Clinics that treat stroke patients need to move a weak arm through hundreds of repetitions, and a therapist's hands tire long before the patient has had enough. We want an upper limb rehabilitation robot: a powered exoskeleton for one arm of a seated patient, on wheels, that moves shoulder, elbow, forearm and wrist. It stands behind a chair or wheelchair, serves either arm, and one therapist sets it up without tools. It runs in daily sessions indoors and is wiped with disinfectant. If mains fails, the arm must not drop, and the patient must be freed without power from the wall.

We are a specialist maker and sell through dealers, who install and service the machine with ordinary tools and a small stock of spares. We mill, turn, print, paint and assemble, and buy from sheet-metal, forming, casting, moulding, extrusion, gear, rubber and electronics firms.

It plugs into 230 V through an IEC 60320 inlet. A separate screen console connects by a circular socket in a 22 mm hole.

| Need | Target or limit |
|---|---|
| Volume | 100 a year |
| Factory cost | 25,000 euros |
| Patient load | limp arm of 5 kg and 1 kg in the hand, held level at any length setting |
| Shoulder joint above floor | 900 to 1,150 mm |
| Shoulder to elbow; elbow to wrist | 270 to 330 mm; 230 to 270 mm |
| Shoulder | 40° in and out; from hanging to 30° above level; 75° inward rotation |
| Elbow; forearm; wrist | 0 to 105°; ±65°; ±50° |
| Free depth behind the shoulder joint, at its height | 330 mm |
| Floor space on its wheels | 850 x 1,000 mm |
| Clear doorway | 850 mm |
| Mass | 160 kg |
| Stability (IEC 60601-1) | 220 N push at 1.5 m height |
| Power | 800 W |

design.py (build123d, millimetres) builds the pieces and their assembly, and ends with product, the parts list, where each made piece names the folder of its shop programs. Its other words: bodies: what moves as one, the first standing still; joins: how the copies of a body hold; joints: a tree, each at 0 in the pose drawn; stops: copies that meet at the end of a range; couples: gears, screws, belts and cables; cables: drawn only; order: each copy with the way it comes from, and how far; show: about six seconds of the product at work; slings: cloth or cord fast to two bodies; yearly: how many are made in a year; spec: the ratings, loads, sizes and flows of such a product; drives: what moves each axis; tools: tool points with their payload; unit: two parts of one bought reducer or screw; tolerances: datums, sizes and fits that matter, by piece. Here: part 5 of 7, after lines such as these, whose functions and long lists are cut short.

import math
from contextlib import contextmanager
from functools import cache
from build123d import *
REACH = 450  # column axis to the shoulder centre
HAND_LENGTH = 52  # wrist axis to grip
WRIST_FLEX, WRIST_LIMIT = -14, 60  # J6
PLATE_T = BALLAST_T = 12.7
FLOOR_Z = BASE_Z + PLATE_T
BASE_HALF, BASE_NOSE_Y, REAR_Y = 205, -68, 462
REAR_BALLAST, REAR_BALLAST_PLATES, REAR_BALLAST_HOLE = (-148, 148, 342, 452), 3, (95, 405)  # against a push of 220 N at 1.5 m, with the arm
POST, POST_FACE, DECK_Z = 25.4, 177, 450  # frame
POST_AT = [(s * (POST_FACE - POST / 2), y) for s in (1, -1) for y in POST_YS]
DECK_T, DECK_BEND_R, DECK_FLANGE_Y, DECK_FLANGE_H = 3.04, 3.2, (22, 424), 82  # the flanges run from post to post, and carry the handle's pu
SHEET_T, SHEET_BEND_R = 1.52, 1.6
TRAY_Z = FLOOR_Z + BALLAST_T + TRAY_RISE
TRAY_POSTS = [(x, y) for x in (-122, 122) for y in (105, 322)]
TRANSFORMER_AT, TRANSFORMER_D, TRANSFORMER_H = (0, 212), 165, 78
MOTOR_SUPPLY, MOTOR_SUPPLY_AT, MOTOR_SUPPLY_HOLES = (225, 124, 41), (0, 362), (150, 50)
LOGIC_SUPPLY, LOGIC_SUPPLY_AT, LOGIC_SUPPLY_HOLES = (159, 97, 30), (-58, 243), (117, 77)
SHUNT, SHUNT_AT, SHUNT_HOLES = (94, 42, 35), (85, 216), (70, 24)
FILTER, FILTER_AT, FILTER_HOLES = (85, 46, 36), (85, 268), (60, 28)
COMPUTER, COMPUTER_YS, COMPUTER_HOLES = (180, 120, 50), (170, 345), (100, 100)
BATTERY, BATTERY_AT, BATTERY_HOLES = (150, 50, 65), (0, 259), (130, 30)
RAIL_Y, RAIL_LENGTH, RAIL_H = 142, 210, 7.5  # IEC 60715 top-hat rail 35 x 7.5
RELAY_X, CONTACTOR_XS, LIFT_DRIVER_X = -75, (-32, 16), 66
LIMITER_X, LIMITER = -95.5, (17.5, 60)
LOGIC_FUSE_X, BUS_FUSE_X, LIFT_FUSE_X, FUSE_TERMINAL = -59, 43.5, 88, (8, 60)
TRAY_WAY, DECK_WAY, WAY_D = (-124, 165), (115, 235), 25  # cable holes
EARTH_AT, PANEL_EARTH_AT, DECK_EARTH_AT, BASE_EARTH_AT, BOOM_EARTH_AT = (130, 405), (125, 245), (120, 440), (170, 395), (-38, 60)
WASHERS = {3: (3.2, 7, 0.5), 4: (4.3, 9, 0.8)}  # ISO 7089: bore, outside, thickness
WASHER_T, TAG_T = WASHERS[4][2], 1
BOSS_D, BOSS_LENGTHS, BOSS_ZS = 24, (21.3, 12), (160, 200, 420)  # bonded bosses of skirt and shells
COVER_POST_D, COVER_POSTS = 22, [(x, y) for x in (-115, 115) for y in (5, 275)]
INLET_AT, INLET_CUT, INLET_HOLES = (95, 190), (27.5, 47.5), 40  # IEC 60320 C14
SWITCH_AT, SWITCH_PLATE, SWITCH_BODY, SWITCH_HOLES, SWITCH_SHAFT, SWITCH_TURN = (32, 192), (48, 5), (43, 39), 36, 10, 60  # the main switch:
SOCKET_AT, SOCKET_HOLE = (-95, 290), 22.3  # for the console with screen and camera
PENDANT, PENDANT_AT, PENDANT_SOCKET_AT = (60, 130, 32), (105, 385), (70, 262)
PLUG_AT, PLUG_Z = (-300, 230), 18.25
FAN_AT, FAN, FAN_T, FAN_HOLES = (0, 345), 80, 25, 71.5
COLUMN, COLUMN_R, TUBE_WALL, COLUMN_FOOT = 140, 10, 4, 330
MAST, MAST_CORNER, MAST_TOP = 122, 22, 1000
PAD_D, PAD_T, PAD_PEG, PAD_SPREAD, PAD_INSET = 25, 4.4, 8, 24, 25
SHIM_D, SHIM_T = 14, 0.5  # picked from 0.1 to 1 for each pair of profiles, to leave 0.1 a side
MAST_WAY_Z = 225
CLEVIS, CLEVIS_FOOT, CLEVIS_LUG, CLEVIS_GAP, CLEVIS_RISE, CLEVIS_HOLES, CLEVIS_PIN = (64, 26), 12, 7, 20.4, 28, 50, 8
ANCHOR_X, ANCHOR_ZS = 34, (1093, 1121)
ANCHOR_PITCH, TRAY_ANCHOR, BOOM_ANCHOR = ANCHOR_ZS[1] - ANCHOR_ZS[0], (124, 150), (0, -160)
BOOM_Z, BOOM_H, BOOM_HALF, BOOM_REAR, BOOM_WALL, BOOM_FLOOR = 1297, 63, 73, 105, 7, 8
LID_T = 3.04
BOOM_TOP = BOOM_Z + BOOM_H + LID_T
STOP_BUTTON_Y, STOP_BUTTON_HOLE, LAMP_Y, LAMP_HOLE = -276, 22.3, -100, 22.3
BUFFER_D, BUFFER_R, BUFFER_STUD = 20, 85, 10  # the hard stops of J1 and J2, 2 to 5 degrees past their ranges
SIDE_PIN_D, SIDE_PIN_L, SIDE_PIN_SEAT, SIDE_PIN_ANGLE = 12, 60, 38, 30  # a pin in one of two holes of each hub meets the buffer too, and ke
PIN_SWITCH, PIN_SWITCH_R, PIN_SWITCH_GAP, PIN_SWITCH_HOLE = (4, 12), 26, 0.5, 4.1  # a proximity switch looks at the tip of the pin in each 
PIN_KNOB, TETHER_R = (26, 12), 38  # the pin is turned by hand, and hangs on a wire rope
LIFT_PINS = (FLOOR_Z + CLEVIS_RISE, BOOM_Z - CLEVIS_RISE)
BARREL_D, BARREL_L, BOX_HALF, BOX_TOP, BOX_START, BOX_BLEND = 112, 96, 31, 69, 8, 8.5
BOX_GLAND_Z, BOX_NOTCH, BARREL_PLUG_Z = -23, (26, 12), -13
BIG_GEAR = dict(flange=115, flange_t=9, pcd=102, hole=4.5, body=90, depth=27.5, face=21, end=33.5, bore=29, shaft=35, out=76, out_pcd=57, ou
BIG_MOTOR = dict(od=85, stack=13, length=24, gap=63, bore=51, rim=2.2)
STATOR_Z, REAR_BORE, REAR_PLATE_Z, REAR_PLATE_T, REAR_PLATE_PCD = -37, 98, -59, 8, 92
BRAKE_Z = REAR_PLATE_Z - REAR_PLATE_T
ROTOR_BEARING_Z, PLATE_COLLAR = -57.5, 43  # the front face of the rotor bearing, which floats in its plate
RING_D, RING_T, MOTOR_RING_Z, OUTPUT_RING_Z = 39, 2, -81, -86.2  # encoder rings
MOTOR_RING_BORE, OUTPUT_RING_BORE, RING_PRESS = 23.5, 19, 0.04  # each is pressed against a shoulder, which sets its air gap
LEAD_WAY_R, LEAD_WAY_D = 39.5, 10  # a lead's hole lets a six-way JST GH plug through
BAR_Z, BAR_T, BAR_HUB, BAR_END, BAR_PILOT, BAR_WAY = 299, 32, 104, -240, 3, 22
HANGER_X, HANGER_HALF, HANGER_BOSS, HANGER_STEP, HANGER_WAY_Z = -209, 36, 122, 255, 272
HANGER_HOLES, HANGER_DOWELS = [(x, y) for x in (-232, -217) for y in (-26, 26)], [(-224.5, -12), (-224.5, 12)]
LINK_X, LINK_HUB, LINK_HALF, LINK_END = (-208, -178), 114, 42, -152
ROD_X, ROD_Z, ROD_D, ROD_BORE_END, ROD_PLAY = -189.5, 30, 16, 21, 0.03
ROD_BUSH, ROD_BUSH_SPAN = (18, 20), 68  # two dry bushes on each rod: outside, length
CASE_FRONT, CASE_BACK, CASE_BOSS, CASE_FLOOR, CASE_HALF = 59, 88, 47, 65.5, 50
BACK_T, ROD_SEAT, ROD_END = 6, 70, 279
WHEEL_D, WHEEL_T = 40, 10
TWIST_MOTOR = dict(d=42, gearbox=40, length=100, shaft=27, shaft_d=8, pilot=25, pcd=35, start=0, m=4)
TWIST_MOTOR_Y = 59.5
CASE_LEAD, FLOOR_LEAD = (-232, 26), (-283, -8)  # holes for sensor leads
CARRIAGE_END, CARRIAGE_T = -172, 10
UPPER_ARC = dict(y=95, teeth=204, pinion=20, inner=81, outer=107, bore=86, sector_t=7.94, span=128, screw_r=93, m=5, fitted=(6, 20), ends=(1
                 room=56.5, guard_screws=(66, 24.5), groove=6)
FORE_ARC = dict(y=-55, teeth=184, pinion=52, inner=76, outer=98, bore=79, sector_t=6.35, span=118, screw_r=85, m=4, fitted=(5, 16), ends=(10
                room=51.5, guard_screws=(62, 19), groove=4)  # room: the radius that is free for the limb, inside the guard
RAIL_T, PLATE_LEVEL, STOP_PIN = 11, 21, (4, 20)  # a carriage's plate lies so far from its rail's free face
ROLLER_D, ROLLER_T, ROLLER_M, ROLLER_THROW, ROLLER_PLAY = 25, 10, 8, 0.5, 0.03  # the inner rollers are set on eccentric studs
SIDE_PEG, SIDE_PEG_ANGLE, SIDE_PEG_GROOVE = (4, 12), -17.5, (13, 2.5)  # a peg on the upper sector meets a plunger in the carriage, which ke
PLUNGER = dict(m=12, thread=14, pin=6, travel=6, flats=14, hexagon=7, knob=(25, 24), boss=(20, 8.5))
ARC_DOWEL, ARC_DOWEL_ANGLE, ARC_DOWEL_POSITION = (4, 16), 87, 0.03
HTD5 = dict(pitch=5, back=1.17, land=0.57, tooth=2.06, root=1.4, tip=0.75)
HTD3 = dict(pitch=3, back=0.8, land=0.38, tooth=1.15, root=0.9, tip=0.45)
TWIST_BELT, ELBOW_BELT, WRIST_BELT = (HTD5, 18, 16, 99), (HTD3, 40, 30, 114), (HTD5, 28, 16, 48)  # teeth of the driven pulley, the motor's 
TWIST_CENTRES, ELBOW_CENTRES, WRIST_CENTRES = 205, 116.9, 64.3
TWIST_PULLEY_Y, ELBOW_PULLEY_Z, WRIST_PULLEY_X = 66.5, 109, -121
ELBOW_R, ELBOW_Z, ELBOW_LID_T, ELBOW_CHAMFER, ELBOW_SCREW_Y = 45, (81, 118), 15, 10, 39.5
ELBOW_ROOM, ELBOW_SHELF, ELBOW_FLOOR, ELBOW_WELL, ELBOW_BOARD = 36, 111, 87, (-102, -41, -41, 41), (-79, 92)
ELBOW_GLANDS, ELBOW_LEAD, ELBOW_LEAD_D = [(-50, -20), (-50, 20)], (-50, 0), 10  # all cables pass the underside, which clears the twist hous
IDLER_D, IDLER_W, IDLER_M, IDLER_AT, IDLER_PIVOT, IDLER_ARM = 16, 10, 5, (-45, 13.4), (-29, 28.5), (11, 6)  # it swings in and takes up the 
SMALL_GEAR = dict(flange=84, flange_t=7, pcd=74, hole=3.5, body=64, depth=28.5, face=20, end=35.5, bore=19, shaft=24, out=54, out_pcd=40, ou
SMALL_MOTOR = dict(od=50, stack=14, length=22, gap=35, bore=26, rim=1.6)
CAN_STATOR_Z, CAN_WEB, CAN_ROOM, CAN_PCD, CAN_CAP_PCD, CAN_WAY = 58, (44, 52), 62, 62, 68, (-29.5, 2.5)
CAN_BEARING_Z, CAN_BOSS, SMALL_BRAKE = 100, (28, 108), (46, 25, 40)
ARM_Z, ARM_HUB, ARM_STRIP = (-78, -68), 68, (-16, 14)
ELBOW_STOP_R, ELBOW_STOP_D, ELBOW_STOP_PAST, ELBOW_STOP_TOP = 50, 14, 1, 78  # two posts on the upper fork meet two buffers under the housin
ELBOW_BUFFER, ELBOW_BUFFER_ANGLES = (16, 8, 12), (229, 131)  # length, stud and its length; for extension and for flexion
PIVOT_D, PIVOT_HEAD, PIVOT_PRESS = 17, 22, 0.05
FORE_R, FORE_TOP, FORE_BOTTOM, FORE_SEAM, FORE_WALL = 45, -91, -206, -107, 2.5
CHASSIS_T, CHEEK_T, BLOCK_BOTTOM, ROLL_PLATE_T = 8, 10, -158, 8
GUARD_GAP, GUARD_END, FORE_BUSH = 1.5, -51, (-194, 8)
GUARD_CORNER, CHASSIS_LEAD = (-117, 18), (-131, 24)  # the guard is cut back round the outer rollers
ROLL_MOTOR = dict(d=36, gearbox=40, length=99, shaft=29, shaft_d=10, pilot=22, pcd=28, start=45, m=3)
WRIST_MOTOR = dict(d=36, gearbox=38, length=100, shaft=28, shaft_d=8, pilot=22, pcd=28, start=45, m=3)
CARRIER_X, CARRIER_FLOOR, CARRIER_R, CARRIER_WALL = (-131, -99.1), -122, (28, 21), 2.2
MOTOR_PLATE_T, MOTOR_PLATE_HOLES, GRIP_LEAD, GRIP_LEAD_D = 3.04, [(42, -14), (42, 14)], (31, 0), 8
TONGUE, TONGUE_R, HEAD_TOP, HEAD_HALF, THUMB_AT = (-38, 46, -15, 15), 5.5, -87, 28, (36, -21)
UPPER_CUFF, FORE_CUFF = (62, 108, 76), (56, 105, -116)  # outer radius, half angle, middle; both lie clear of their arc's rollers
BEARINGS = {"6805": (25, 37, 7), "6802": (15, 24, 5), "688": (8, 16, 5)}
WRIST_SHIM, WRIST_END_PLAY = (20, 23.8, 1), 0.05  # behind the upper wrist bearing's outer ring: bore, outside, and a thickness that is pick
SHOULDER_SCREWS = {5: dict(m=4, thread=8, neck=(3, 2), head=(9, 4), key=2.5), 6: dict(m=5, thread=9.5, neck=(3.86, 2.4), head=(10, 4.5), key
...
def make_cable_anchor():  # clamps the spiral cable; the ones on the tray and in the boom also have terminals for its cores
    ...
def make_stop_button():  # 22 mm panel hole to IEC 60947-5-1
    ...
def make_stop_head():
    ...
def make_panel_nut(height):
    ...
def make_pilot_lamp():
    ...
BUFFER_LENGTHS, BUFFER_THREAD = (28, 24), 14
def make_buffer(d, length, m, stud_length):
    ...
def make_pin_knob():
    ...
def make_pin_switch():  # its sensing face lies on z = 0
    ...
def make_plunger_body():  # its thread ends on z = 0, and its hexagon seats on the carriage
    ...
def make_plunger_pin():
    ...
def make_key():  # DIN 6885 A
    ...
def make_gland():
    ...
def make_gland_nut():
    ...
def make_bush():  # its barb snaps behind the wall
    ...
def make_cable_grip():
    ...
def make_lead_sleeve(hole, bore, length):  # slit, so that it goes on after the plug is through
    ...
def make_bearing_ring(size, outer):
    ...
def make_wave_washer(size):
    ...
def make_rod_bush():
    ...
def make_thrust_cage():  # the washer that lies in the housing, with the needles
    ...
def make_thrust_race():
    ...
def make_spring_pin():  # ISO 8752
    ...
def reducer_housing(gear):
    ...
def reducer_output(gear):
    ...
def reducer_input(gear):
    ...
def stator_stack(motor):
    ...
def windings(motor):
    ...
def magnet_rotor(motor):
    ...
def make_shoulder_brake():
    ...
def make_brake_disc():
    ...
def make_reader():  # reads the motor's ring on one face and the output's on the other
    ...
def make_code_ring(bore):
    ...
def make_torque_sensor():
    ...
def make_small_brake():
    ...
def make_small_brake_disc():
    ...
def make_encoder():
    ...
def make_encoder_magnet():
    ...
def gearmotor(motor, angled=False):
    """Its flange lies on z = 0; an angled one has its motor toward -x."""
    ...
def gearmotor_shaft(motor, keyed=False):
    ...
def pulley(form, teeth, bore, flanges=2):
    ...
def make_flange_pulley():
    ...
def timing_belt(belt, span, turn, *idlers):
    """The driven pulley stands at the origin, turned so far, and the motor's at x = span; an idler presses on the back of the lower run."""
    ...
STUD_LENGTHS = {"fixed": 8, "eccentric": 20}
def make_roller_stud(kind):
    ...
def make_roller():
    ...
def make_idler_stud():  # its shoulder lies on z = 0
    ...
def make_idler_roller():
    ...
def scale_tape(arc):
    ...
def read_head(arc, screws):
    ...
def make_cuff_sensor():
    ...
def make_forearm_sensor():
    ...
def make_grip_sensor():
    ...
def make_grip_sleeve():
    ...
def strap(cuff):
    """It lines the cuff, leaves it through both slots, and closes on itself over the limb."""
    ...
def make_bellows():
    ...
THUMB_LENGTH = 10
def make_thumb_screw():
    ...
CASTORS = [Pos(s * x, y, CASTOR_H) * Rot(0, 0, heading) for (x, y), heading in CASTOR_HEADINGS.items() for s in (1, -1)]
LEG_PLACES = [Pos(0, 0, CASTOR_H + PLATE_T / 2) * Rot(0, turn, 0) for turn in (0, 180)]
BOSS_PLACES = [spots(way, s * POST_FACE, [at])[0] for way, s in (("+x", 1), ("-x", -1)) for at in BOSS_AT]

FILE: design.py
LONG_BOSSES, SHORT_BOSSES = ([p for p in BOSS_PLACES if (p.position.Z < BOSS_ZS[2] - 1) == low] for low in (True, False))
ON_TRAY, ON_LID = Pos(0, 0, TRAY_Z + SHEET_T), Pos(0, 0, BOOM_TOP)
ON_INLET, ON_FAN = ON_PANEL * Pos(-INLET_AT[0], INLET_AT[1], SHEET_T), ON_PANEL * Pos(-FAN_AT[0], FAN_AT[1], 0)
ANCHOR_PLACES = [frame(at, "+x", "-y") * Pos(-ANCHOR_X, -ANCHOR_Y, -sum(ANCHOR_ZS) / 2) for at in ((*TRAY_ANCHOR, TRAY_Z + SHEET_T), (*BOOM_ANCHOR, BOOM_Z + BOOM_FLOOR))]
ON_SOCKET, ON_PENDANT_SOCKET = (ON_PANEL * Pos(-x, z, 0) for x, z in (SOCKET_AT, PENDANT_SOCKET_AT))
ON_PENDANT = ON_PANEL * Pos(-PENDANT_AT[0], PENDANT_AT[1], SHEET_T)
SIDE_PINS = [SHOULDER * BAR_PIN_SEATS[0], UPPER * LINK_PIN_SEATS[0]]  # set for the right arm
PIN_SWITCHES = [p for at, depth in zip(HUBS, SIDE_PIN_DEPTHS) for p in spots("+z", SHOULDER_SCREWS[SIDE_PIN_D]["m"] / 2 + PIN_SWITCH_GAP - depth, PIN_SWITCH_AT, at)]
TETHER_EYES = [at * Pos(TETHER_R, 0, 0) * Rot(0, 0, 90) for at in HUBS]
ON_SWITCH = ON_PANEL * Pos(-SWITCH_AT[0], SWITCH_AT[1], 0)
ROTOR_BEARINGS = [at * Pos(0, 0, ROTOR_BEARING_Z - BEARINGS["6805"][2]) for at in DRIVES]
PLATE_GROMMETS = [at * frame((0, LEAD_WAY_R, BRAKE_Z), "+x", "-z") for at in DRIVES] + spots("+x", FORE_TOP, [CHASSIS_LEAD], FOREARM)
NUT_PLACES = {screws: [p * Rot(180, 0, 0) for p in screws.mouths(HERE)] for screws in (RAIL_SCREWS, EARTH_SCREWS, PANEL_EARTH_SCREWS, DECK_EARTH_SCREWS, INLET_SCREWS, FAN_SCREWS)}
EARTH_NUTS = NUT_PLACES[EARTH_SCREWS] + NUT_PLACES[PANEL_EARTH_SCREWS] + NUT_PLACES[DECK_EARTH_SCREWS]
EARTH_TAGS = [Pos(*EARTH_AT, TRAY_Z + SHEET_T), frame((PANEL_EARTH_AT[0], REAR_Y, PANEL_EARTH_AT[1]), "+x", "-y"), frame((*DECK_EARTH_AT, DECK_Z), "-x", "-z"),
              *[at * Pos(0, 0, WASHER_T) for at in BONDING_SCREWS.frames]]
SLOT_WASHERS = [screws.frames[0] * p * Pos(0, 0, -WASHER_T) for screws in (TWIST_MOTOR_SCREWS, MOTOR_PLATE_SCREWS) for p in screws.places]
PAD_PLACES = [p * Rot(180, 0, 0) for p in pad_places(COLUMN / 2 - TUBE_WALL, COLUMN_FOOT + PAD_INSET)] + pad_places(MAST / 2, MAST_TOP - PAD_INSET)
LIFT_FOOT, LIFT_PIN_L = Pos(0, 0, LIFT_PINS[0]), 32
BUFFER_PLACES = spots("-z", BOOM_Z, [(0, BUFFER_R - REACH)]) + spots("+x", HANGER_X, [(0, BUFFER_R - 3)], SHOULDER)
ON_BOX = frame((0, BOX_TOP, 0), "-x", "+y")
GLAND_PLACES = [at * ON_BOX * Pos(0, BOX_GLAND_Z, LID_T) for at in DRIVES] + spots("+y", CASE_BACK + BACK_T, CASE_WAY_AT, SLIDE) + spots("-z", ELBOW_Z[0], ELBOW_GLANDS, ELBOW)
ON_BUSH = FOREARM * frame((FORE_BUSH[0], FORE_SEAM + FORE_R, FORE_BUSH[1]), "+x", "+y")
STATORS = [at * Pos(0, 0, STATOR_Z - BIG_MOTOR["stack"]) for at in DRIVES]
CAN = ELBOW * ON_CAN
ON_LEAD = SLIDE * Pos(ROD_X, 0, 0) * ALONG_Y
ROD_BUSHES = [UPPER * Pos(ROD_X, LINK_END + y, s * ROD_Z) * ALONG_Y for y in (ROD_BUSH_SPAN, 0) for s in (-1, 1)]
THRUST_PLACES = [ON_LEAD * Pos(0, 0, THRUST_FLOORS[1]), ON_LEAD * Pos(0, 0, THRUST_FLOORS[0]) * Rot(180, 0, 0)]
UPPER_RAIL, UPPER_TRACK, FORE_RAIL = ELBOW * ON_UPPER_ARC, SLIDE * ON_UPPER_ARC, FOREARM * ON_FORE_ARC
TRACKS = ((UPPER_TRACK, UPPER_ARC, CARRIAGE_T), (FORE_RAIL, FORE_ARC, ROLL_PLATE_T))
ROLLER_PLACES = {kind: [on * at for on, arc, _ in TRACKS for at in rollers(arc, kind)] for kind in STUD_LENGTHS}
ROLLER_NUTS = [on * at * Pos(0, ROLLER_THROW, PLATE_LEVEL + plate_t) for on, arc, plate_t in TRACKS for at in rollers(arc, "eccentric")]
STOP_PINS = [on * at for on, arc in ((UPPER_RAIL, UPPER_ARC), (FORE_RAIL, FORE_ARC)) for at in stop_places(arc, PLATE_LEVEL + arc["groove"] - 0.5 - STOP_PIN[1])]
ON_PLUNGER = UPPER_TRACK * Pos(*SIDE_PEG_AT, PLUNGER_BOSS_TOP - PLUNGER["thread"])
ARC_DOWELS = [on * at for on, arc in ((UPPER_RAIL, UPPER_ARC), (FORE_RAIL, FORE_ARC)) for at in dowel_places(arc, RAIL_T + arc["sector_t"] - ARC_DOWEL[1])]
ON_IDLER = ELBOW * Pos(*IDLER_AT, ELBOW_IDLER_Z)
BEARINGS_688 = [PINION * Pos(0, 0, CASE_FLOOR - BEARINGS["688"][2]), PINION * Pos(0, 0, CASE_BACK), CAN * Pos(0, 0, CAN_WEB[1] - BEARINGS["688"][2]), CAN * Pos(0, 0, CAN_BEARING_Z)]
BEARINGS_6802 = [ELBOW * Pos(0, 0, ARM_Z[1] - BEARINGS["6802"][2]), WRIST_SHAFT * Pos(0, 0, CARRIER_FLOOR - BEARINGS["6802"][2]), WRIST_SHAFT * Pos(0, 0, CARRIER_X[1])]
ON_TWIST_MOTOR = SLIDE * Pos(TWIST_MOTOR_X, TWIST_MOTOR_Y, 0) * ALONG_Y
ON_ROLL_MOTOR = FOREARM * frame((ROLL_GEAR_X, ROLL_MOTOR_Y, 0), "+x", "+y")
ON_WRIST_MOTOR = WRIST * Pos(WRIST_MOTOR_X, WRIST_CENTRES, 0) * ALONG_X
ON_GRIP = HAND * Pos(0, -HAND_LENGTH, 0) * ALONG_X
ON_THUMB = WRIST * Pos(FORE_TOP + THUMB_LENGTH, *THUMB_AT) * ALONG_X

if __name__ == "__main__":
    assembly = Compound(children=[
        HERE * make_base_plate(),  # Base plate-1
        *[at * make_front_leg() for at in LEG_PLACES],  # Front leg
        *[at * make_rear_leg() for at in LEG_PLACES],  # Rear leg
        *[at * make_castor_stem() for at in CASTORS],  # Castor stem
        *[at * make_castor_body() for at in CASTORS],  # Castor body
        *[at * CASTOR_AXLE * make_castor_wheels() for at in CASTORS],  # Castor wheels
        *[at * CASTOR_AXLE * Rot(turn, 0, 0) * make_castor_tyre() for at in CASTORS for turn in (0, 180)],  # Castor tyre
        HERE * make_ballast(),  # Ballast-1
        *[Pos(0, 0, FLOOR_Z + k * BALLAST_T) * make_rear_ballast() for k in range(REAR_BALLAST_PLATES)],  # Rear ballast
        *[Pos(*at, 0) * make_frame_post() for at in POST_AT],  # Frame post
        Pos(*TRANSFORMER_AT, FLOOR_Z + BALLAST_T) * make_transformer(),  # Transformer-1
        *[Pos(*at, FLOOR_Z + BALLAST_T) * make_standoff() for at in TRAY_POSTS],  # Tray standoff
        HERE * make_tray(),  # Tray-1
        ON_TRAY * Pos(*MOTOR_SUPPLY_AT, 0) * make_cased_unit(MOTOR_SUPPLY, MOTOR_SUPPLY_HOLES, slots=14),  # Motor supply-1
        ON_TRAY * Pos(*LOGIC_SUPPLY_AT, 0) * make_cased_unit(LOGIC_SUPPLY, LOGIC_SUPPLY_HOLES, slots=10, m=3),  # Logic supply-1
        *[p * Pos(0, 0, -WASHERS[3][2]) * make_washer(*WASHERS[3]) for p in LOGIC_SUPPLY_SCREWS.places],  # Supply washer
        ON_TRAY * Pos(*SHUNT_AT, 0) * make_cased_unit(SHUNT, SHUNT_HOLES, slots=5),  # Shunt regulator-1
        ON_TRAY * Pos(*FILTER_AT, 0) * make_cased_unit(FILTER, FILTER_HOLES),  # Mains filter-1
        ON_TRAY * Pos(0, RAIL_Y, 0) * make_din_rail(),  # Top-hat rail-1
        ON_TRAY * Pos(RELAY_X, RAIL_Y, 0) * make_rail_unit(22.5, 110),  # Safety relay-1
        ON_TRAY * Pos(LIMITER_X, RAIL_Y, 0) * make_rail_unit(*LIMITER),  # Inrush limiter-1
        *[ON_TRAY * Pos(x, RAIL_Y, 0) * make_rail_unit(45, 86) for x in CONTACTOR_XS],  # Contactor
        ON_TRAY * Pos(LIFT_DRIVER_X, RAIL_Y, 0) * make_rail_unit(35, 70),  # Lift driver-1
        ON_TRAY * Pos(BUS_FUSE_X, RAIL_Y, 0) * make_rail_unit(*FUSE_TERMINAL),  # Bus fuse-1
        ON_TRAY * Pos(LIFT_FUSE_X, RAIL_Y, 0) * make_rail_unit(*FUSE_TERMINAL),  # Lift fuse-1
        ON_TRAY * Pos(LOGIC_FUSE_X, RAIL_Y, 0) * make_rail_unit(*FUSE_TERMINAL),  # Logic fuse-1
        *[at * make_nut(4) for at in NUT_PLACES[RAIL_SCREWS]],  # Rail nut
        *[at * make_ring_terminal() for at in EARTH_TAGS],  # Earth terminal
        *[at * make_toothed_washer() for at in EARTH_NUTS + BONDING_SCREWS.frames],  # Toothed washer
        *[at * Pos(0, 0, WASHER_T) * make_nut(4) for at in EARTH_NUTS],  # Earth nut
        ON_TRAY * Pos(*TRAY_WAY, 0) * make_grommet(WAY_D, SHEET_T),  # Tray grommet-1
        Pos(*DECK_WAY, DECK_Z + DECK_T) * make_grommet(WAY_D, DECK_T),  # Deck grommet-1
        frame((0, MAST / 2, MAST_WAY_Z), "+x", "+y") * make_grommet(WAY_D, TUBE_WALL),  # Mast grommet-1
        *[at * make_lead_sleeve(LEAD_WAY_D, 5.5, REAR_PLATE_T) for at in PLATE_GROMMETS],  # Plate grommet
        SLIDE * spots("+y", CASE_BACK + BACK_T, [CASE_LEAD])[0] * make_grommet(LEAD_WAY_D, BACK_T),  # Back plate grommet-1
        ELBOW * spots("-z", ELBOW_Z[0], [ELBOW_LEAD])[0] * make_grommet(ELBOW_LEAD_D, ELBOW_FLOOR - ELBOW_Z[0]),  # Elbow grommet-1
        HERE * make_deck(),  # Deck-1
        Pos(0, COMPUTER_YS[0], DECK_Z + DECK_T) * make_cased_unit(COMPUTER, COMPUTER_HOLES, slots=12),  # Control computer-1
        Pos(0, COMPUTER_YS[1], DECK_Z) * Rot(180, 0, 0) * make_cased_unit(COMPUTER, COMPUTER_HOLES, slots=16),  # Scene computer-1
        Pos(*BATTERY_AT, DECK_Z + DECK_T) * make_cased_unit(BATTERY, BATTERY_HOLES),  # Battery-1
        HERE * make_skirt(),  # Skirt-1
        HERE * make_shell(),  # Cabinet shell-1
        *[at * make_long_boss() for at in LONG_BOSSES],  # Long boss
        *[at * make_short_boss() for at in SHORT_BOSSES],  # Short boss
        HERE * make_top_cover(),  # Top cover-1
        *[Pos(*at, DECK_Z + DECK_T) * make_cover_post() for at in COVER_POSTS],  # Cover post
        ON_HANDLE * make_handle(),  # Push handle-1
        HERE * make_column_seal(),  # Column seal-1

        HERE * make_handle_seal(1),  # Left handle seal-1
        HERE * make_handle_seal(-1),  # Right handle seal-1
        ON_PANEL * make_rear_panel(),  # Rear panel-1
        ON_FAN * make_fan(),  # Fan-1
        ON_FAN * make_fan_rotor(),  # Fan rotor-1
        *[at * make_nut(4) for at in NUT_PLACES[FAN_SCREWS]],  # Fan nut
        ON_SOCKET * Pos(0, 0, SHEET_T) * make_console_socket(),  # Console socket-1
        ON_SOCKET * make_panel_nut(3),  # Console socket nut-1
        ON_PENDANT_SOCKET * Pos(0, 0, SHEET_T) * make_console_socket(),  # Pendant socket-1
        ON_PENDANT_SOCKET * make_panel_nut(3),  # Pendant socket nut-1
        ON_PENDANT_SOCKET * Pos(0, 0, SHEET_T) * make_pendant_plug(),  # Pendant plug-1
        ON_PENDANT * make_pendant(),  # Pendant-1
        ON_INLET * make_inlet(),  # Mains inlet-1
        HERE * make_drip_hood(),  # Drip hood-1
        ON_SWITCH * make_switch_body(),  # Main switch-1
        ON_SWITCH * make_switch_plate(),  # Main switch plate-1
        ON_SWITCH * make_switch_knob(),  # Main switch knob-1
        *[at * make_nut(3) for at in NUT_PLACES[INLET_SCREWS]],  # Inlet nut
        ON_INLET * make_cord_connector(),  # Cord connector-1
        frame((*PLUG_AT, PLUG_Z), "+x", "-y") * make_mains_plug(),  # Mains plug-1

        HERE * make_mast(),  # Mast-1
        HERE * make_column(),  # Column-1
        *[at * make_washer(PAD_PEG + 0.1, SHIM_D, SHIM_T) for at in PAD_PLACES],  # Pad shim
        *[at * Pos(0, 0, SHIM_T) * make_slide_pad() for at in PAD_PLACES],  # Slide pad
        *[at * make_clevis() for at in (Pos(0, 0, FLOOR_Z), Pos(0, 0, BOOM_Z) * Rot(180, 0, 0))],  # Clevis
        LIFT_FOOT * make_lift_actuator(),  # Lift actuator-1
        LIFT_FOOT * make_lift_rod(),  # Lift rod-1
        *[Pos(-LIFT_PIN_L / 2, 0, z) * ALONG_X * make_dowel(CLEVIS_PIN, LIFT_PIN_L) for z in LIFT_PINS],  # Clevis pin
        *[at * make_cable_anchor() for at in ANCHOR_PLACES],  # Cable anchor
        HERE * make_cable_anchor(),  # Spiral clamp-1
        HERE * make_collar(),  # Collar-1
        HERE * make_boom(),  # Boom-1
        HERE * make_boom_lid(),  # Boom lid-1
        ON_LID * Pos(0, STOP_BUTTON_Y, 0) * make_stop_button(),  # Emergency stop-1
        ON_LID * Pos(0, STOP_BUTTON_Y, 0) * make_stop_head(),  # Emergency stop head-1
        ON_LID * Pos(0, STOP_BUTTON_Y, -LID_T) * make_panel_nut(6),  # Emergency stop nut-1
        ON_LID * Pos(0, LAMP_Y, 0) * make_pilot_lamp(),  # Pilot lamp-1
        ON_LID * Pos(0, LAMP_Y, -LID_T) * make_panel_nut(3),  # Pilot lamp nut-1
        BUFFER_PLACES[0] * make_buffer(BUFFER_D, BUFFER_LENGTHS[0], BUFFER_STUD, BUFFER_THREAD),  # Swing buffer-1
        BUFFER_PLACES[1] * make_buffer(BUFFER_D, BUFFER_LENGTHS[1], BUFFER_STUD, BUFFER_THREAD),  # Elevation buffer-1
        *[at * make_shoulder_screw(SIDE_PIN_D, SIDE_PIN_L) for at in SIDE_PINS],  # Side pin
        *[at * Pos(0, 0, SIDE_PIN_L) * make_pin_knob() for at in SIDE_PINS],  # Side pin knob
        *[at * make_ring_terminal() for at in TETHER_EYES],  # Tether eye
        *[at * make_pin_switch() for at in PIN_SWITCHES],  # Side pin switch

        *[at * reducer_housing(BIG_GEAR) for at in DRIVES],  # Shoulder reducer housing
        *[at * reducer_output(BIG_GEAR) for at in OUTPUTS],  # Shoulder reducer output
        *[at * reducer_input(BIG_GEAR) for at in DRIVES],  # Shoulder reducer input
        *[at * make_barrel() for at in DRIVES],  # Drive barrel
        *[at * make_rotor_shaft() for at in DRIVES],  # Rotor shaft
        *[at * stator_stack(BIG_MOTOR) for at in STATORS],  # Shoulder stator
        *[at * windings(BIG_MOTOR) for at in STATORS],  # Shoulder winding
        *[at * magnet_rotor(BIG_MOTOR) for at in STATORS],  # Shoulder rotor
        *[at * make_bearing_ring("6805", False) for at in ROTOR_BEARINGS],  # Rotor bearing inner
        *[at * make_bearing_ring("6805", True) for at in ROTOR_BEARINGS],  # Rotor bearing outer
        *[at * Rot(180, 0, 0) * make_wave_washer("6805") for at in ROTOR_BEARINGS],  # Rotor wave washer
        *[at * make_bearing_plate() for at in DRIVES],  # Bearing plate
        *[at * make_shoulder_brake() for at in DRIVES],  # Shoulder brake
        *[at * make_brake_disc() for at in DRIVES],  # Shoulder brake disc
        *[at * Pos(0, 0, MOTOR_RING_Z) * make_code_ring(MOTOR_RING_BORE) for at in DRIVES],  # Motor encoder ring
        *[at * make_reader() for at in DRIVES],  # Shoulder encoder
        *[at * Pos(0, 0, OUTPUT_RING_Z) * make_code_ring(OUTPUT_RING_BORE) for at in OUTPUTS],  # Output encoder ring
        *[at * make_torque_sensor() for at in OUTPUTS],  # Torque sensor
        *[at * make_centre_tube() for at in OUTPUTS],  # Centre tube
        *[at * ON_BOX * make_box_lid() for at in DRIVES],  # Box lid
        *[at * make_barrel_cap() for at in DRIVES],  # Barrel cap
        *[at * make_node_board() for at in BOARD_PLACES],  # Node board
        *[at * make_board_holder() for at in HOLDER_PLACES],  # Board holder
        *[p * make_insert() for at in HOLDER_PLACES for p in BOARD_SCREWS.mouths(at * BOARD_ON_HOLDER)],  # Holder insert
        *[at * make_gland() for at in GLAND_PLACES],  # Cable gland
        *[at * ON_BOX * Pos(0, BOX_GLAND_Z, 0) * make_gland_nut() for at in DRIVES],  # Gland nut
        ON_BUSH * make_bush(),  # Strain relief bush-1
        SHOULDER * Pos(HANGER_X, 0, HANGER_WAY_Z) * ALONG_X * make_cable_grip(),  # Cable grip-1

        SHOULDER * make_shoulder_bar(),  # Shoulder bar-1
        SHOULDER * make_hanger(),  # Hanger-1
        *[SHOULDER * Pos(*at, BAR_Z - 10) * make_dowel(6, 20) for at in HANGER_DOWELS],  # Hanger dowel
        SHOULDER * make_cable_post(),  # Cable post-1
        UPPER * make_upper_link(),  # Upper link-1
        *[at * make_rod_bush() for at in ROD_BUSHES],  # Rod bush
        UPPER * Pos(ROD_X, LINK_END, 0) * ALONG_Y * make_lead_nut(),  # Lead nut-1
        *[SLIDE * Pos(ROD_X, 0, s * ROD_Z) * ALONG_Y * make_guide_rod() for s in (-1, 1)],  # Guide rod
        ON_LEAD * make_lead_screw(),  # Lead screw-1
        *[at * make_thrust_cage() for at in THRUST_PLACES],  # Thrust bearing
        *[at * make_thrust_race() for at in THRUST_PLACES],  # Thrust bearing race
        ON_LEAD * Pos(0, 0, WHEEL_Y) * make_hand_wheel(),  # Hand wheel-1
        ON_LEAD * Pos(0, 0, WHEEL_Y + WHEEL_T / 2) * Rot(0, 90, 0) * make_spring_pin(),  # Hand wheel pin-1
        SLIDE * make_twist_housing(),  # Twist housing-1
        SLIDE * make_back_plate(),  # Back plate-1
        SLIDE * make_belt_lid(),  # Belt lid-1
        *[at * make_washer(*WASHERS[4]) for at in SLOT_WASHERS],  # Slot washer
        SLIDE * make_motor_cover(),  # Motor cover-1
        ON_TWIST_MOTOR * gearmotor(TWIST_MOTOR),  # Twist gearmotor-1
        TWIST_SHAFT * Pos(0, 0, TWIST_MOTOR_Y) * gearmotor_shaft(TWIST_MOTOR),  # Twist gearmotor shaft-1
        PULLEY_PLACES[0] * pulley(HTD5, TWIST_BELT[1], 8),  # Pulley 18T-1
        *[at * pulley(HTD5, TWIST_BELT[2], 8, flanges=0) for at in PULLEY_PLACES[1:3]],  # Pulley 16T
        SLIDE * Pos(PINION_X, TWIST_PULLEY_Y, 0) * ALONG_Y * timing_belt(TWIST_BELT, TWIST_CENTRES, PINION_TURN),  # Twist belt-1
        PINION * make_twist_pinion(),  # Twist pinion-1
        *[at * make_bearing_ring("688", False) for at in BEARINGS_688],  # Shaft bearing inner
        *[at * make_bearing_ring("688", True) for at in BEARINGS_688],  # Shaft bearing outer
        SLIDE * make_twist_carriage(),  # Twist carriage-1
        *[SLIDE * Pos(x, CASE_BACK - 8, z) * ALONG_Y * make_dowel(6, 30) for x, z in CASE_DOWELS],  # Carriage dowel
        *[at * make_roller_stud("fixed") for at in ROLLER_PLACES["fixed"]],  # Fixed roller stud
        *[at * make_roller() for at in ROLLER_PLACES["fixed"]],  # Fixed roller
        *[at * make_roller_stud("eccentric") for at in ROLLER_PLACES["eccentric"]],  # Eccentric roller stud
        *[at * make_roller() for at in ROLLER_PLACES["eccentric"]],  # Eccentric roller
        *[at * make_lock_nut() for at in ROLLER_NUTS],  # Roller nut
        UPPER_TRACK * read_head(UPPER_ARC, UPPER_HEAD_SCREWS),  # Twist encoder head-1
        UPPER_TRACK * make_twist_guard(),  # Twist guard-1
        ON_PLUNGER * make_plunger_body(),  # Side plunger body-1
        ON_PLUNGER * make_plunger_pin(),  # Side plunger-1

        UPPER_RAIL * make_upper_rail(),  # Upper arc rail-1
        UPPER_RAIL * make_upper_sector(),  # Upper gear sector-1
        UPPER_RAIL * scale_tape(UPPER_ARC),  # Twist encoder scale-1
        *[at * make_dowel(*STOP_PIN) for at in STOP_PINS],  # Arc stop pin
        UPPER_RAIL * Pos(*SIDE_PEG_AT, RAIL_T) * make_dowel(*SIDE_PEG),  # Side peg-1
        *[at * make_dowel(*ARC_DOWEL) for at in ARC_DOWELS],  # Sector dowel
        ELBOW * make_elbow_housing(),  # Elbow housing-1
        ELBOW * make_elbow_lid(),  # Elbow lid-1
        *[ELBOW * at * make_buffer(ELBOW_STOP_D, *ELBOW_BUFFER) for at in ELBOW_BUFFER_SEATS],  # Elbow buffer
        ELBOW * ON_ELBOW_GEAR * reducer_housing(SMALL_GEAR),  # Elbow reducer housing-1
        FOREARM * ON_ELBOW_GEAR * reducer_output(SMALL_GEAR),  # Elbow reducer output-1
        ELBOW * ON_ELBOW_GEAR * reducer_input(SMALL_GEAR),  # Elbow reducer input-1
        ELBOW * Pos(0, 0, ELBOW_PULLEY_Z) * make_flange_pulley(),  # Pulley 40T-1
        PULLEY_PLACES[3] * pulley(HTD3, ELBOW_BELT[2], 8),  # Pulley 30T-1
        ELBOW * Pos(0, 0, ELBOW_PULLEY_Z) * Rot(0, 0, 180) * timing_belt(ELBOW_BELT, ELBOW_CENTRES, 0, (-IDLER_AT[0], -IDLER_AT[1])),  # Elbow belt-1
        ELBOW * make_idler_arm(),  # Idler arm-1
        ON_IDLER * make_idler_stud(),  # Idler stud-1
        ON_IDLER * make_idler_roller(),  # Idler roller-1
        CAN * make_motor_can(),  # Motor can-1
        CAN * make_can_cap(),  # Can cap-1
        CAN * Pos(0, 0, CAN_STATOR_Z) * stator_stack(SMALL_MOTOR),  # Elbow stator-1
        CAN * Pos(0, 0, CAN_STATOR_Z) * windings(SMALL_MOTOR),  # Elbow winding-1
        CAN * Pos(0, 0, CAN_STATOR_Z) * magnet_rotor(SMALL_MOTOR),  # Elbow rotor-1
        ELBOW_SHAFT * make_elbow_motor_shaft(),  # Elbow motor shaft-1
        BEARINGS_688[3] * Pos(0, 0, BEARINGS["688"][2]) * make_wave_washer("688"),  # Elbow wave washer-1
        CAN * make_small_brake(),  # Elbow brake-1
        ELBOW_SHAFT * make_small_brake_disc(),  # Elbow brake disc-1
        *[at * make_encoder() for at in PUCK_PLACES],  # Encoder
        *[at * make_encoder_magnet() for at in PUCK_PLACES],  # Encoder magnet
        ELBOW * make_lower_arm(),  # Lower elbow arm-1
        *[at * make_bearing_ring("6802", False) for at in BEARINGS_6802],  # Pivot bearing inner
        *[at * make_bearing_ring("6802", True) for at in BEARINGS_6802],  # Pivot bearing outer
        ELBOW * make_cuff_sensor(),  # Upper cuff sensor-1
        ELBOW * make_upper_cuff(),  # Upper cuff-1
        ELBOW * make_upper_pad(),  # Upper cuff pad-1
        ELBOW * strap(UPPER_CUFF),  # Upper strap-1

        FOREARM * make_upper_fork(),  # Upper fork-1
        FOREARM * make_lower_fork(),  # Lower fork-1
        FOREARM * make_elbow_pivot(),  # Elbow pivot-1
        FORE_RAIL * make_forearm_rail(),  # Forearm arc rail-1
        FORE_RAIL * make_forearm_sector(),  # Forearm gear sector-1
        FORE_RAIL * scale_tape(FORE_ARC),  # Roll encoder scale-1
        FOREARM * make_roll_carriage(),  # Roll carriage-1
        FORE_RAIL * read_head(FORE_ARC, FORE_HEAD_SCREWS),  # Roll encoder head-1
        FORE_RAIL * make_roll_guard(),  # Roll guard-1
        ON_ROLL_MOTOR * gearmotor(ROLL_MOTOR, angled=True),  # Roll gearmotor-1
        ROLL_SHAFT * gearmotor_shaft(ROLL_MOTOR, keyed=True),  # Roll gearmotor shaft-1
        ROLL_SHAFT * frame((KEY_FLOOR, 0, KEY_Z), "+z", "+x") * make_key(),  # Roll gear key-1
        ROLL_SHAFT * make_roll_gear(),  # Roll gear-1
        FOREARM * make_forearm_chassis(),  # Forearm chassis-1
        FOREARM * make_forearm_shell(),  # Forearm shell-1
        FOREARM * make_forearm_lid(),  # Forearm lid-1
        FOREARM * make_cuff_bridge(),  # Cuff bridge-1
        FOREARM * make_forearm_sensor(),  # Forearm cuff sensor-1
        FOREARM * make_forearm_cuff(),  # Forearm cuff-1
        FOREARM * make_forearm_pad(),  # Forearm cuff pad-1
        FOREARM * strap(FORE_CUFF),  # Forearm strap-1

        WRIST * make_wrist_carrier(),  # Wrist carrier-1
        WRIST * make_wrist_head(),  # Wrist head-1
        BEARINGS_6802[2] * Pos(0, 0, BEARINGS["6802"][2]) * make_washer(*WRIST_SHIM),  # Wrist shim-1
        WRIST * make_bellows(),  # Bellows-1
        WRIST * Pos(HEAD_TOP, *GRIP_LEAD) * ALONG_X * make_lead_sleeve(GRIP_LEAD_D, 2.2, HEAD_TOP - CARRIER_X[0]),  # Lead sleeve-1
        ON_THUMB * make_thumb_screw(),  # Thumb screw-1
        WRIST * ON_MOTOR_PLATE * make_wrist_motor_plate(),  # Wrist motor plate-1
        ON_WRIST_MOTOR * gearmotor(WRIST_MOTOR),  # Wrist gearmotor-1
        WRIST_MOTOR_SHAFT * Pos(0, 0, WRIST_MOTOR_X) * gearmotor_shaft(WRIST_MOTOR),  # Wrist gearmotor shaft-1
        WRIST_SHAFT * Pos(0, 0, WRIST_PULLEY_X) * pulley(HTD5, WRIST_BELT[1], PIVOT_D),  # Pulley 28T-1
        WRIST * Pos(WRIST_PULLEY_X, 0, 0) * ALONG_X * timing_belt(WRIST_BELT, WRIST_CENTRES, WRIST_FLEX),  # Wrist belt-1
        WRIST_SHAFT * make_wrist_shaft(),  # Wrist shaft-1
        HAND * make_hand_lever(),  # Hand lever-1
        HAND * make_grip_sensor(),  # Grip sensor-1
        ON_GRIP * make_grip_core(),  # Grip core-1
        ON_GRIP * make_grip_sleeve(),  # Grip sleeve-1

        *LEG_SCREWS.fitted(),  # Leg screw
        *BALLAST_SCREWS.fitted(),  # Ballast screw
        *REAR_BALLAST_SCREWS.fitted(),  # Rear ballast screw
        *POST_SCREWS.fitted(),  # Post screw
        *MAST_SCREWS.fitted(),  # Mast screw
        *FOOT_CLEVIS_SCREWS.fitted(),  # Foot clevis screw
        *TRANSFORMER_SCREWS.fitted(),  # Transformer screw
        *TRAY_SCREWS.fitted(),  # Tray screw, thread lock
        *UNIT_SCREWS.fitted(),  # Supply screw, thread lock
        *LOGIC_SUPPLY_SCREWS.fitted(),  # Logic supply screw, thread lock
        *TRAY_ANCHOR_SCREWS.fitted(),  # Tray anchor screw, thread lock
        *RAIL_SCREWS.fitted(),  # Rail screw
        *EARTH_SCREWS.fitted(),  # Earth screw
        *DECK_EARTH_SCREWS.fitted(),  # Deck earth screw
        *BONDING_SCREWS.fitted(),  # Bonding screw
        *PANEL_EARTH_SCREWS.fitted(),  # Panel earth screw

        *DECK_SCREWS.fitted(),  # Deck screw, thread lock
        *TOP_COMPUTER_SCREWS.fitted(),  # Control computer screw, thread lock
        *LOW_COMPUTER_SCREWS.fitted(),  # Scene computer screw, thread lock
        *BATTERY_SCREWS.fitted(),  # Battery screw, thread lock
        *SHELL_SCREWS.fitted(),  # Shell screw
        *PEG_SCREWS.fitted(),  # Shell peg screw, nylon patch
        *COVER_SCREWS.fitted(),  # Cover screw
        *HANDLE_SCREWS.fitted(),  # Handle screw, thread lock
        *PANEL_SCREWS.fitted(),  # Panel screw
        *FAN_SCREWS.fitted(),  # Fan screw, thread lock
        *INLET_SCREWS.fitted(),  # Inlet screw
        *HOOD_SCREWS.fitted(),  # Hood screw
        *SWITCH_SCREWS.fitted(),  # Main switch screw
        *COLLAR_SCREWS_SET.fitted(),  # Collar screw, thread lock
        *ANCHOR_SCREWS.fitted(),  # Anchor screw
        *BOOM_ANCHOR_SCREWS.fitted(),  # Boom anchor screw, thread lock
        *BOOM_SCREWS.fitted(),  # Boom screw
        *HEAD_CLEVIS_SCREWS.fitted(),  # Head clevis screw
        *BOOM_LID_SCREWS.fitted(),  # Boom lid screw
        *REDUCER_SCREWS.fitted(),  # Shoulder reducer screw
        *ROTOR_SCREWS.fitted(),  # Rotor screw, thread lock
        *PLATE_SCREWS.fitted(),  # Bearing plate screw
        *BRAKE_SCREWS.fitted(),  # Shoulder brake screw
        *READER_SCREWS.fitted(),  # Reader screw
        *SENSOR_SCREWS.fitted(),  # Torque sensor screw, thread lock
        *LINK_SCREWS.fitted(),  # Link screw, thread lock
        *TUBE_SCREWS.fitted(),  # Centre tube screw, thread lock
        *BARREL_PLUG_SCREWS.fitted(),  # Barrel plug screw, thread lock
        *CAP_SCREWS.fitted(),  # Cap screw
        *BOX_SCREWS.fitted(),  # Box lid screw
        *BOARD_SCREWS.fitted(),  # Board screw
        *HOLDER_SCREWS.fitted(),  # Holder screw
        *HANGER_SCREWS.fitted(),  # Hanger screw, thread lock
        *CABLE_POST_SCREWS.fitted(),  # Cable post screw
        *STOP_SCREWS.fitted(),  # Rod stop screw, thread lock
        *NUT_SCREWS.fitted(),  # Lead nut screw, thread lock
        *TETHER_SCREWS.fitted(),  # Tether screw, thread lock
        *ROD_SCREWS.fitted(),  # Rod screw, thread lock
        *TWIST_MOTOR_SCREWS.fitted(),  # Twist motor screw, thread lock
        *COWL_SCREWS.fitted(),  # Motor cover screw
        *BACK_SCREWS.fitted(),  # Back plate screw
        *BELT_LID_SCREWS.fitted(),  # Belt lid screw
        *CARRIAGE_SCREWS.fitted(),  # Carriage screw, thread lock
        *PULLEY_SET_SCREWS.fitted(),  # Pulley set screw, thread lock
        *UPPER_SECTOR_SCREWS.fitted(),  # Upper sector screw, thread lock
        *UPPER_END_SCREWS[0].fitted(),  # Upper arc left screw, thread lock
        *UPPER_END_SCREWS[1].fitted(),  # Upper arc right screw, thread lock
        *FORE_SECTOR_SCREWS.fitted(),  # Forearm sector screw, thread lock
        *FORE_END_SCREWS[0].fitted(),  # Forearm arc left screw, thread lock
        *FORE_END_SCREWS[1].fitted(),  # Forearm arc right screw, thread lock
        *UPPER_HEAD_SCREWS.fitted(),  # Upper read head screw
        *FORE_HEAD_SCREWS.fitted(),  # Forearm read head screw
        *UPPER_GUARD_SCREWS.fitted(),  # Twist guard screw
        *FORE_GUARD_SCREWS.fitted(),  # Roll guard screw
        *ELBOW_GEAR_SCREWS.fitted(),  # Elbow reducer screw
        *ELBOW_PULLEY_SCREWS.fitted(),  # Elbow pulley screw, thread lock
        *FORK_SCREWS.fitted(),  # Fork screw, thread lock
        *CAN_SCREWS.fitted(),  # Motor can screw
        *CAN_CAP_SCREWS.fitted(),  # Can cap screw
        *SMALL_BRAKE_SCREWS.fitted(),  # Elbow brake screw
        *PUCK_SCREWS.fitted(),  # Encoder screw
        *IDLER_SCREWS.fitted(),  # Idler screw, thread lock
        *ELBOW_LID_SCREWS.fitted(),  # Elbow lid screw
        *CUFF_SENSOR_SCREWS.fitted(),  # Cuff sensor screw
        *UPPER_CUFF_SCREWS.fitted(),  # Upper cuff screw, thread lock
        *ROLL_MOTOR_SCREWS.fitted(),  # Roll motor screw, thread lock
        *ROLL_SET_SCREWS.fitted(),  # Roll gear set screw, thread lock
        *CHASSIS_SCREWS.fitted(),  # Chassis screw, thread lock
        *FORE_SHELL_SCREWS.fitted(),  # Forearm shell screw
        *FORE_LID_SCREWS.fitted(),  # Forearm lid screw
        *WRIST_MOTOR_SCREWS.fitted(),  # Wrist motor screw, thread lock
        *MOTOR_PLATE_SCREWS.fitted(),  # Motor plate screw, thread lock
        *WRIST_HEAD_SCREWS.fitted(),  # Wrist head screw
        *WRIST_SET_SCREWS.fitted(),  # Wrist pulley set screw, thread lock
        *LEVER_SET_SCREWS.fitted(),  # Lever set screw, thread lock
        *GRIP_SENSOR_SCREWS.fitted(),  # Grip sensor screw
        *GRIP_SCREWS.fitted(),  # Grip screw, thread lock
        *BRIDGE_SCREWS.fitted(),  # Cuff bridge screw
        *FORE_SENSOR_SCREWS.fitted(),  # Forearm sensor screw, thread lock
        *FORE_CUFF_SCREWS.fitted(),  # Forearm cuff screw
    ])

# ================================================================ Order of assembly, bodies and joins
bodies, joins, stack = {"frame": []}, [], [[]]
OUT, IN = (0, 0, 1), (0, 0, -1)


def point(on, *at):
    return [round(v, 3) for v in (on * Pos(*at)).position] if at else [round(v, 3) for v in on.position]


def way(on, name="+z"):
    return [round(v, 5) for v in (on * Pos(*WAYS.get(name, name))).position - on.position]


def copies(name, *numbers):
    return [f"{name}-{k}" for k in numbers]


def put(names, body, toward=None, travel=0, join=None, **words):
    """One step of the order. body names the body of each copy; join is (the copy that takes them, how)."""
    names = [names] if isinstance(names, str) else names
    for name, owner in zip(names, [body] * len(names) if isinstance(body, str) else body or []):
        bodies.setdefault(owner, []).append(name)
    if join:
        joins.extend([name, *join] for name in names)
    stack[-1].append({"put": names, **({"from": list(toward), "travel": travel} if toward else {}), **words})


def screw_in(screws, body, k=0, only=None, then=None):
    """Drives the screws of one set, in its k-th frame; those that point the same way go in one step."""
    by_way = {}
    for n, place in enumerate(screws.places):
        if only is None or n in only:
            by_way.setdefault(tuple(round(v, 4) + 0 for v in way(screws.frames[k] * place)), []).append(f"{screws.name}-{k * len(screws.places) + n + 1}")
    for toward, names in by_way.items():
        if then:
            put(names, body, path=[[v * (screws.length + 12) for v in toward], *then])
        else:
            put(names, body, toward, screws.length + 12)


@contextmanager
def group(name, toward=None, travel=0, **words):
    stack.append([])
    yield
    steps = stack.pop()
    stack[-1].append({"group": name, "steps": steps})
    put("@" + name, None, toward, travel, **words)


def bearing(name, k, inner_body, outer_body, toward, shaft, seat=None):
    """Without a seat, its outer ring floats."""
    inner, outer = f"{name} inner-{k}", f"{name} outer-{k}"
    put([inner, outer], [inner_body, outer_body], toward, 60)
    joins.extend([ring, host, "press"] for ring, host in ((inner, shaft), (outer, seat)) if host)


def node_board(k, body):
    put(f"Node board-{k}", body, way(BOARD_PLACES[k - 1]), 40)
    screw_in(BOARD_SCREWS, body, k - 1)


def held_board(k, body):
    with group(f"board holder {k}", way(HOLDER_PLACES[k - 1], "+x"), 120):
        put(f"Board holder-{k}", body)
        put(copies("Holder insert", *range(4 * k - 3, 4 * k + 1)), body, way(HOLDER_PLACES[k - 1]), 20, (f"Board holder-{k}", "press"))  # melted in
    screw_in(HOLDER_SCREWS, body, k - 1, then=[[110 * v for v in way(HOLDER_PLACES[k - 1], "+x")]])
    node_board(k + 3, body)


def encoder(k, body, shaft_body, shaft):
    toward = way(PUCK_PLACES[k - 1])
    put(f"Encoder magnet-{k}", shaft_body, toward, 30, (shaft, "glue"))
    put(f"Encoder-{k}", body, toward, 40)
    screw_in(PUCK_SCREWS, body, k - 1)


def bond(k, body):
    """An earth tag on a toothed washer, screwed to the base or the boom."""
    put(f"Toothed washer-{k + 3}", body, OUT, 60)
    put(f"Earth terminal-{k + 3}", body, OUT, 60)
    screw_in(BONDING_SCREWS, body, k - 1)


def slide_pads(numbers, body, tube):
    for k in numbers:
        put(f"Pad shim-{k}", body, way(PAD_PLACES[k - 1]), 30)
        put(f"Slide pad-{k}", body, way(PAD_PLACES[k - 1]), 30, (tube, "press"))


def hang_belt(name, body):
    """The free belt is looped round its flanged pulley on the bench; both go in together, and the slack belt slides over the open pulley."""
    put(name, body, in_place="wound")


def fit_strap(limb, body, toward):
    """The pad is sewn on the strap, which closes on hook tape; both pull out of the cuff's slots to be washed."""
    put(f"{limb} strap-1", body, join=(f"{limb} cuff-1", "tie"), in_place="threaded")
    put(f"{limb} cuff pad-1", body, toward, 80, (f"{limb} strap-1", "sew"))


def build_cabinet():
    put("Base plate-1", "frame")  # it lies on trestles until the castors are on
    bond(1, "frame")
    put("Ballast-1", "frame", OUT, 40)
    screw_in(BALLAST_SCREWS, "frame")
    for k in range(1, REAR_BALLAST_PLATES + 1):
        put(f"Rear ballast-{k}", "frame", OUT, 40)
    screw_in(REAR_BALLAST_SCREWS, "frame")
    put(copies("Frame post", 1, 2, 3, 4), "frame", OUT, 70)
    screw_in(POST_SCREWS, "frame")
    put("Transformer-1", "frame", OUT, 320)
    screw_in(TRANSFORMER_SCREWS, "frame")
    put(copies("Tray standoff", 1, 2, 3, 4), "frame", OUT, 330)
    with group("tray", OUT, 240):
        put("Tray-1", "frame")
        put(["Motor supply-1", "Logic supply-1", "Shunt regulator-1", "Mains filter-1", "Top-hat rail-1", "Cable anchor-1", "Earth terminal-1"], "frame", OUT, 20)
        put(copies("Supply washer", 1, 2, 3, 4), "frame", IN, 20)
        for screws in (UNIT_SCREWS, LOGIC_SUPPLY_SCREWS, TRAY_ANCHOR_SCREWS, RAIL_SCREWS, EARTH_SCREWS):
            screw_in(screws, "frame")
        put([*copies("Rail nut", 1, 2), "Toothed washer-1"], "frame", IN, 20)
        put("Earth nut-1", "frame", IN, 20)
        put("Tray grommet-1", "frame", OUT, 50, ("Tray-1", "snap"))
        put(["Inrush limiter-1", "Safety relay-1", *copies("Contactor", 1, 2), "Lift driver-1", "Bus fuse-1", "Lift fuse-1", "Logic fuse-1"], "frame", OUT, 50, ("Top-hat rail-1", "snap"))
    screw_in(TRAY_SCREWS, "frame")
    with group("deck", OUT, 80):
        put("Deck-1", "frame")
        put(["Control computer-1", "Battery-1"], "frame", OUT, 90)
        screw_in(TOP_COMPUTER_SCREWS, "frame")
        screw_in(BATTERY_SCREWS, "frame")
        put("Deck grommet-1", "frame", OUT, 90, ("Deck-1", "snap"))
        put("Scene computer-1", "frame", IN, 20)
        screw_in(LOW_COMPUTER_SCREWS, "frame")
        screw_in(DECK_EARTH_SCREWS, "frame")
        for name in ("Earth terminal-3", "Toothed washer-3", "Earth nut-3"):
            put(name, "frame", IN, 60)
    screw_in(DECK_SCREWS, "frame")
    with group("lift", OUT, 460):
        put(["Lift actuator-1", "Lift rod-1"], ["frame", "column"])
        for k, body, toward in ((1, "frame", IN), (2, "column", OUT)):
            put(f"Clevis-{k}", body, toward, 50)
            put(f"Clevis pin-{k}", body, WAYS["+x"], 60, (f"Clevis-{k}", "press"))
    screw_in(FOOT_CLEVIS_SCREWS, "frame")
    with group("column", OUT, 1250):
        put("Column-1", "column")
        slide_pads(range(1, 9), "column", "Column-1")
        with group("mast", OUT, 1200):
            put("Mast-1", "frame")
            slide_pads(range(9, 17), "frame", "Mast-1")
    screw_in(MAST_SCREWS, "frame")
    put(copies("Front leg", 1, 2) + copies("Rear leg", 1, 2), "frame", IN, 30)
    screw_in(LEG_SCREWS, "frame")
    for k in (1, 2, 3, 4):
        put([f"Castor stem-{k}", f"Castor body-{k}", f"Castor wheels-{k}", *copies("Castor tyre", 2 * k - 1, 2 * k)], ["frame", f"castor {k}", *[f"wheel {k}"] * 3], IN, 30)
    put("Mast grommet-1", "frame", join=("Mast-1", "snap"), path=[[0, 12, 0], [-200, 0, 0]])
    with group("top cover", OUT, 860):
        put("Top cover-1", "frame")
        put(copies("Cover post", 1, 2, 3, 4), "frame", IN, 140, ("Top cover-1", "glue"))
    screw_in(COVER_SCREWS, "frame")
    put("Column seal-1", "frame", OUT, 720, ("Top cover-1", "glue"))
    put("Spiral clamp-1", "column", path=[[0, 3, 0], [0, 0, 220]])
    screw_in(ANCHOR_SCREWS, "column")
    put("Push handle-1", "frame", way(ON_HANDLE), 200)
    screw_in(HANDLE_SCREWS, "frame")
    for side in ("Left", "Right"):
        put(f"{side} handle seal-1", "frame", join=("Top cover-1", "glue"), in_place="poured")
    with group("skirt", WAYS["-y"], 740):  # skirt and shell slide on from the front, and are screwed at the rear posts alone
        put("Skirt-1", "frame")
        put(copies("Long boss", 1, 2), "frame", WAYS["-x"], 30, ("Skirt-1", "glue"))
        put(copies("Long boss", 5, 6), "frame", WAYS["+x"], 30, ("Skirt-1", "glue"))
        screw_in(PEG_SCREWS, "frame", only=(0, 3))
    with group("shell", WAYS["-y"], 740):
        put("Cabinet shell-1", "frame")
        for inward, long, short in (("-x", (3, 4), (1, 2)), ("+x", (7, 8), (3, 4))):
            put(copies("Long boss", *long) + copies("Short boss", *short), "frame", WAYS[inward], 40, ("Cabinet shell-1", "glue"))
        screw_in(PEG_SCREWS, "frame", only=(1, 2, 4, 5))
    screw_in(SHELL_SCREWS, "frame", then=[[0, 60, 0]])
    with group("rear panel", path=[[0, 12, -6.5], [0, 170, 0]]):  # it goes up under the lap of the cover
        put("Rear panel-1", "frame")
        put(["Fan-1", "Fan rotor-1"], ["frame", "fan"], WAYS["-y"], 20)
        screw_in(FAN_SCREWS, "frame")
        put(copies("Fan nut", 1, 2, 3, 4), "frame", WAYS["-y"], 30)
        put(["Console socket-1", "Pendant socket-1"], "frame", WAYS["+y"], 40)
        put(["Console socket nut-1", "Pendant socket nut-1"], "frame", WAYS["-y"], 40)
        put("Mains inlet-1", "frame", WAYS["+y"], 40)
        screw_in(INLET_SCREWS, "frame")
        put(copies("Inlet nut", 1, 2), "frame", WAYS["-y"], 30)
        put("Drip hood-1", "frame", WAYS["+y"], 40)
        screw_in(HOOD_SCREWS, "frame")
        put("Main switch-1", "frame", WAYS["-y"], 40)
        put(["Main switch plate-1", "Main switch knob-1"], ["frame", "main switch"], WAYS["+y"], 40)
        screw_in(SWITCH_SCREWS, "frame")
        screw_in(PANEL_EARTH_SCREWS, "frame")
        for name in ("Earth terminal-2", "Toothed washer-2", "Earth nut-2"):
            put(name, "frame", WAYS["-y"], 30)
    screw_in(PANEL_SCREWS, "frame")
    put("Cord connector-1", "frame", WAYS["+y"], 180, ("Mains inlet-1", "press"))  # plugged in by hand and held by its contacts
    put("Pendant plug-1", "frame", WAYS["+y"], 180, ("Pendant socket-1", "press"))
    put("Pendant-1", "frame", WAYS["+y"], 180, ("Rear panel-1", "magnet"))
    put("Mains plug-1", "frame", OUT, 30)  # it is moulded on the cord and lies on the floor
    put("Collar-1", "column", OUT, 170)
    screw_in(COLLAR_SCREWS_SET, "column")
    put("Boom-1", "column", OUT, 30)
    screw_in(BOOM_SCREWS, "column")
    screw_in(HEAD_CLEVIS_SCREWS, "column")
    put("Cable anchor-2", "column", OUT, 70)
    screw_in(BOOM_ANCHOR_SCREWS, "column")
    bond(2, "column")


def build_drive(k, host, rotor, output):
    front, back, side = way(DRIVES[k - 1]), way(DRIVES[k - 1], "-z"), way(DRIVES[k - 1], "+y")
    put([f"Shoulder reducer {part}-{k}" for part in ("housing", "output", "input")], [host, output, rotor], back, 80)
    with group(f"barrel {k}", back, 80):
        put(f"Drive barrel-{k}", host)
        put([f"Shoulder stator-{k}", f"Shoulder winding-{k}"], host, back, 80)
        joins.append([f"Shoulder stator-{k}", f"Drive barrel-{k}", "glue"])
        node_board(k, host)
        screw_in(BARREL_PLUG_SCREWS, host, k - 1)
    screw_in(REDUCER_SCREWS, host, k - 1)
    with group(f"rotor {k}", back, 80):
        put(f"Rotor shaft-{k}", rotor)
        put(f"Shoulder rotor-{k}", rotor, back, 50, (f"Rotor shaft-{k}", "glue"))
    screw_in(ROTOR_SCREWS, rotor, k - 1)
    bearing("Rotor bearing", k, rotor, host, back, f"Rotor shaft-{k}")
    put(f"Rotor wave washer-{k}", host, back, 50)
    with group(f"bearing plate {k}", back, 50):
        put(f"Bearing plate-{k}", host)
        put(f"Plate grommet-{k}", host, back, 20, (f"Bearing plate-{k}", "press"))
    screw_in(PLATE_SCREWS, host, k - 1)
    put([f"Shoulder brake-{k}", f"Shoulder brake disc-{k}"], [host, rotor], back, 40)
    screw_in(BRAKE_SCREWS, host, k - 1)
    put(f"Motor encoder ring-{k}", rotor, back, 30, (f"Rotor shaft-{k}", "press"))
    put(f"Shoulder encoder-{k}", host, back, 30)
    screw_in(READER_SCREWS, host, k - 1)
    put(f"Torque sensor-{k}", output, front, 40)
    screw_in(SENSOR_SCREWS, output, k - 1)
    put(f"Centre tube-{k}", output, front, 130)
    screw_in(TUBE_SCREWS, output, k - 1)
    put(f"Output encoder ring-{k}", output, back, 30, (f"Centre tube-{k}", "press"))
    put(f"Barrel cap-{k}", host, back, 20)
    screw_in(CAP_SCREWS, host, k - 1)
    with group(f"box lid {k}", path=[[12 * v for v in side], [60 * v for v in back]]):  # last, when all leads are plugged in
        put(f"Box lid-{k}", host)
        put(f"Cable gland-{k}", host, side, 20)
        put(f"Gland nut-{k}", host, way(DRIVES[k - 1], "-y"), 20)
    screw_in(BOX_SCREWS, host, k - 1)
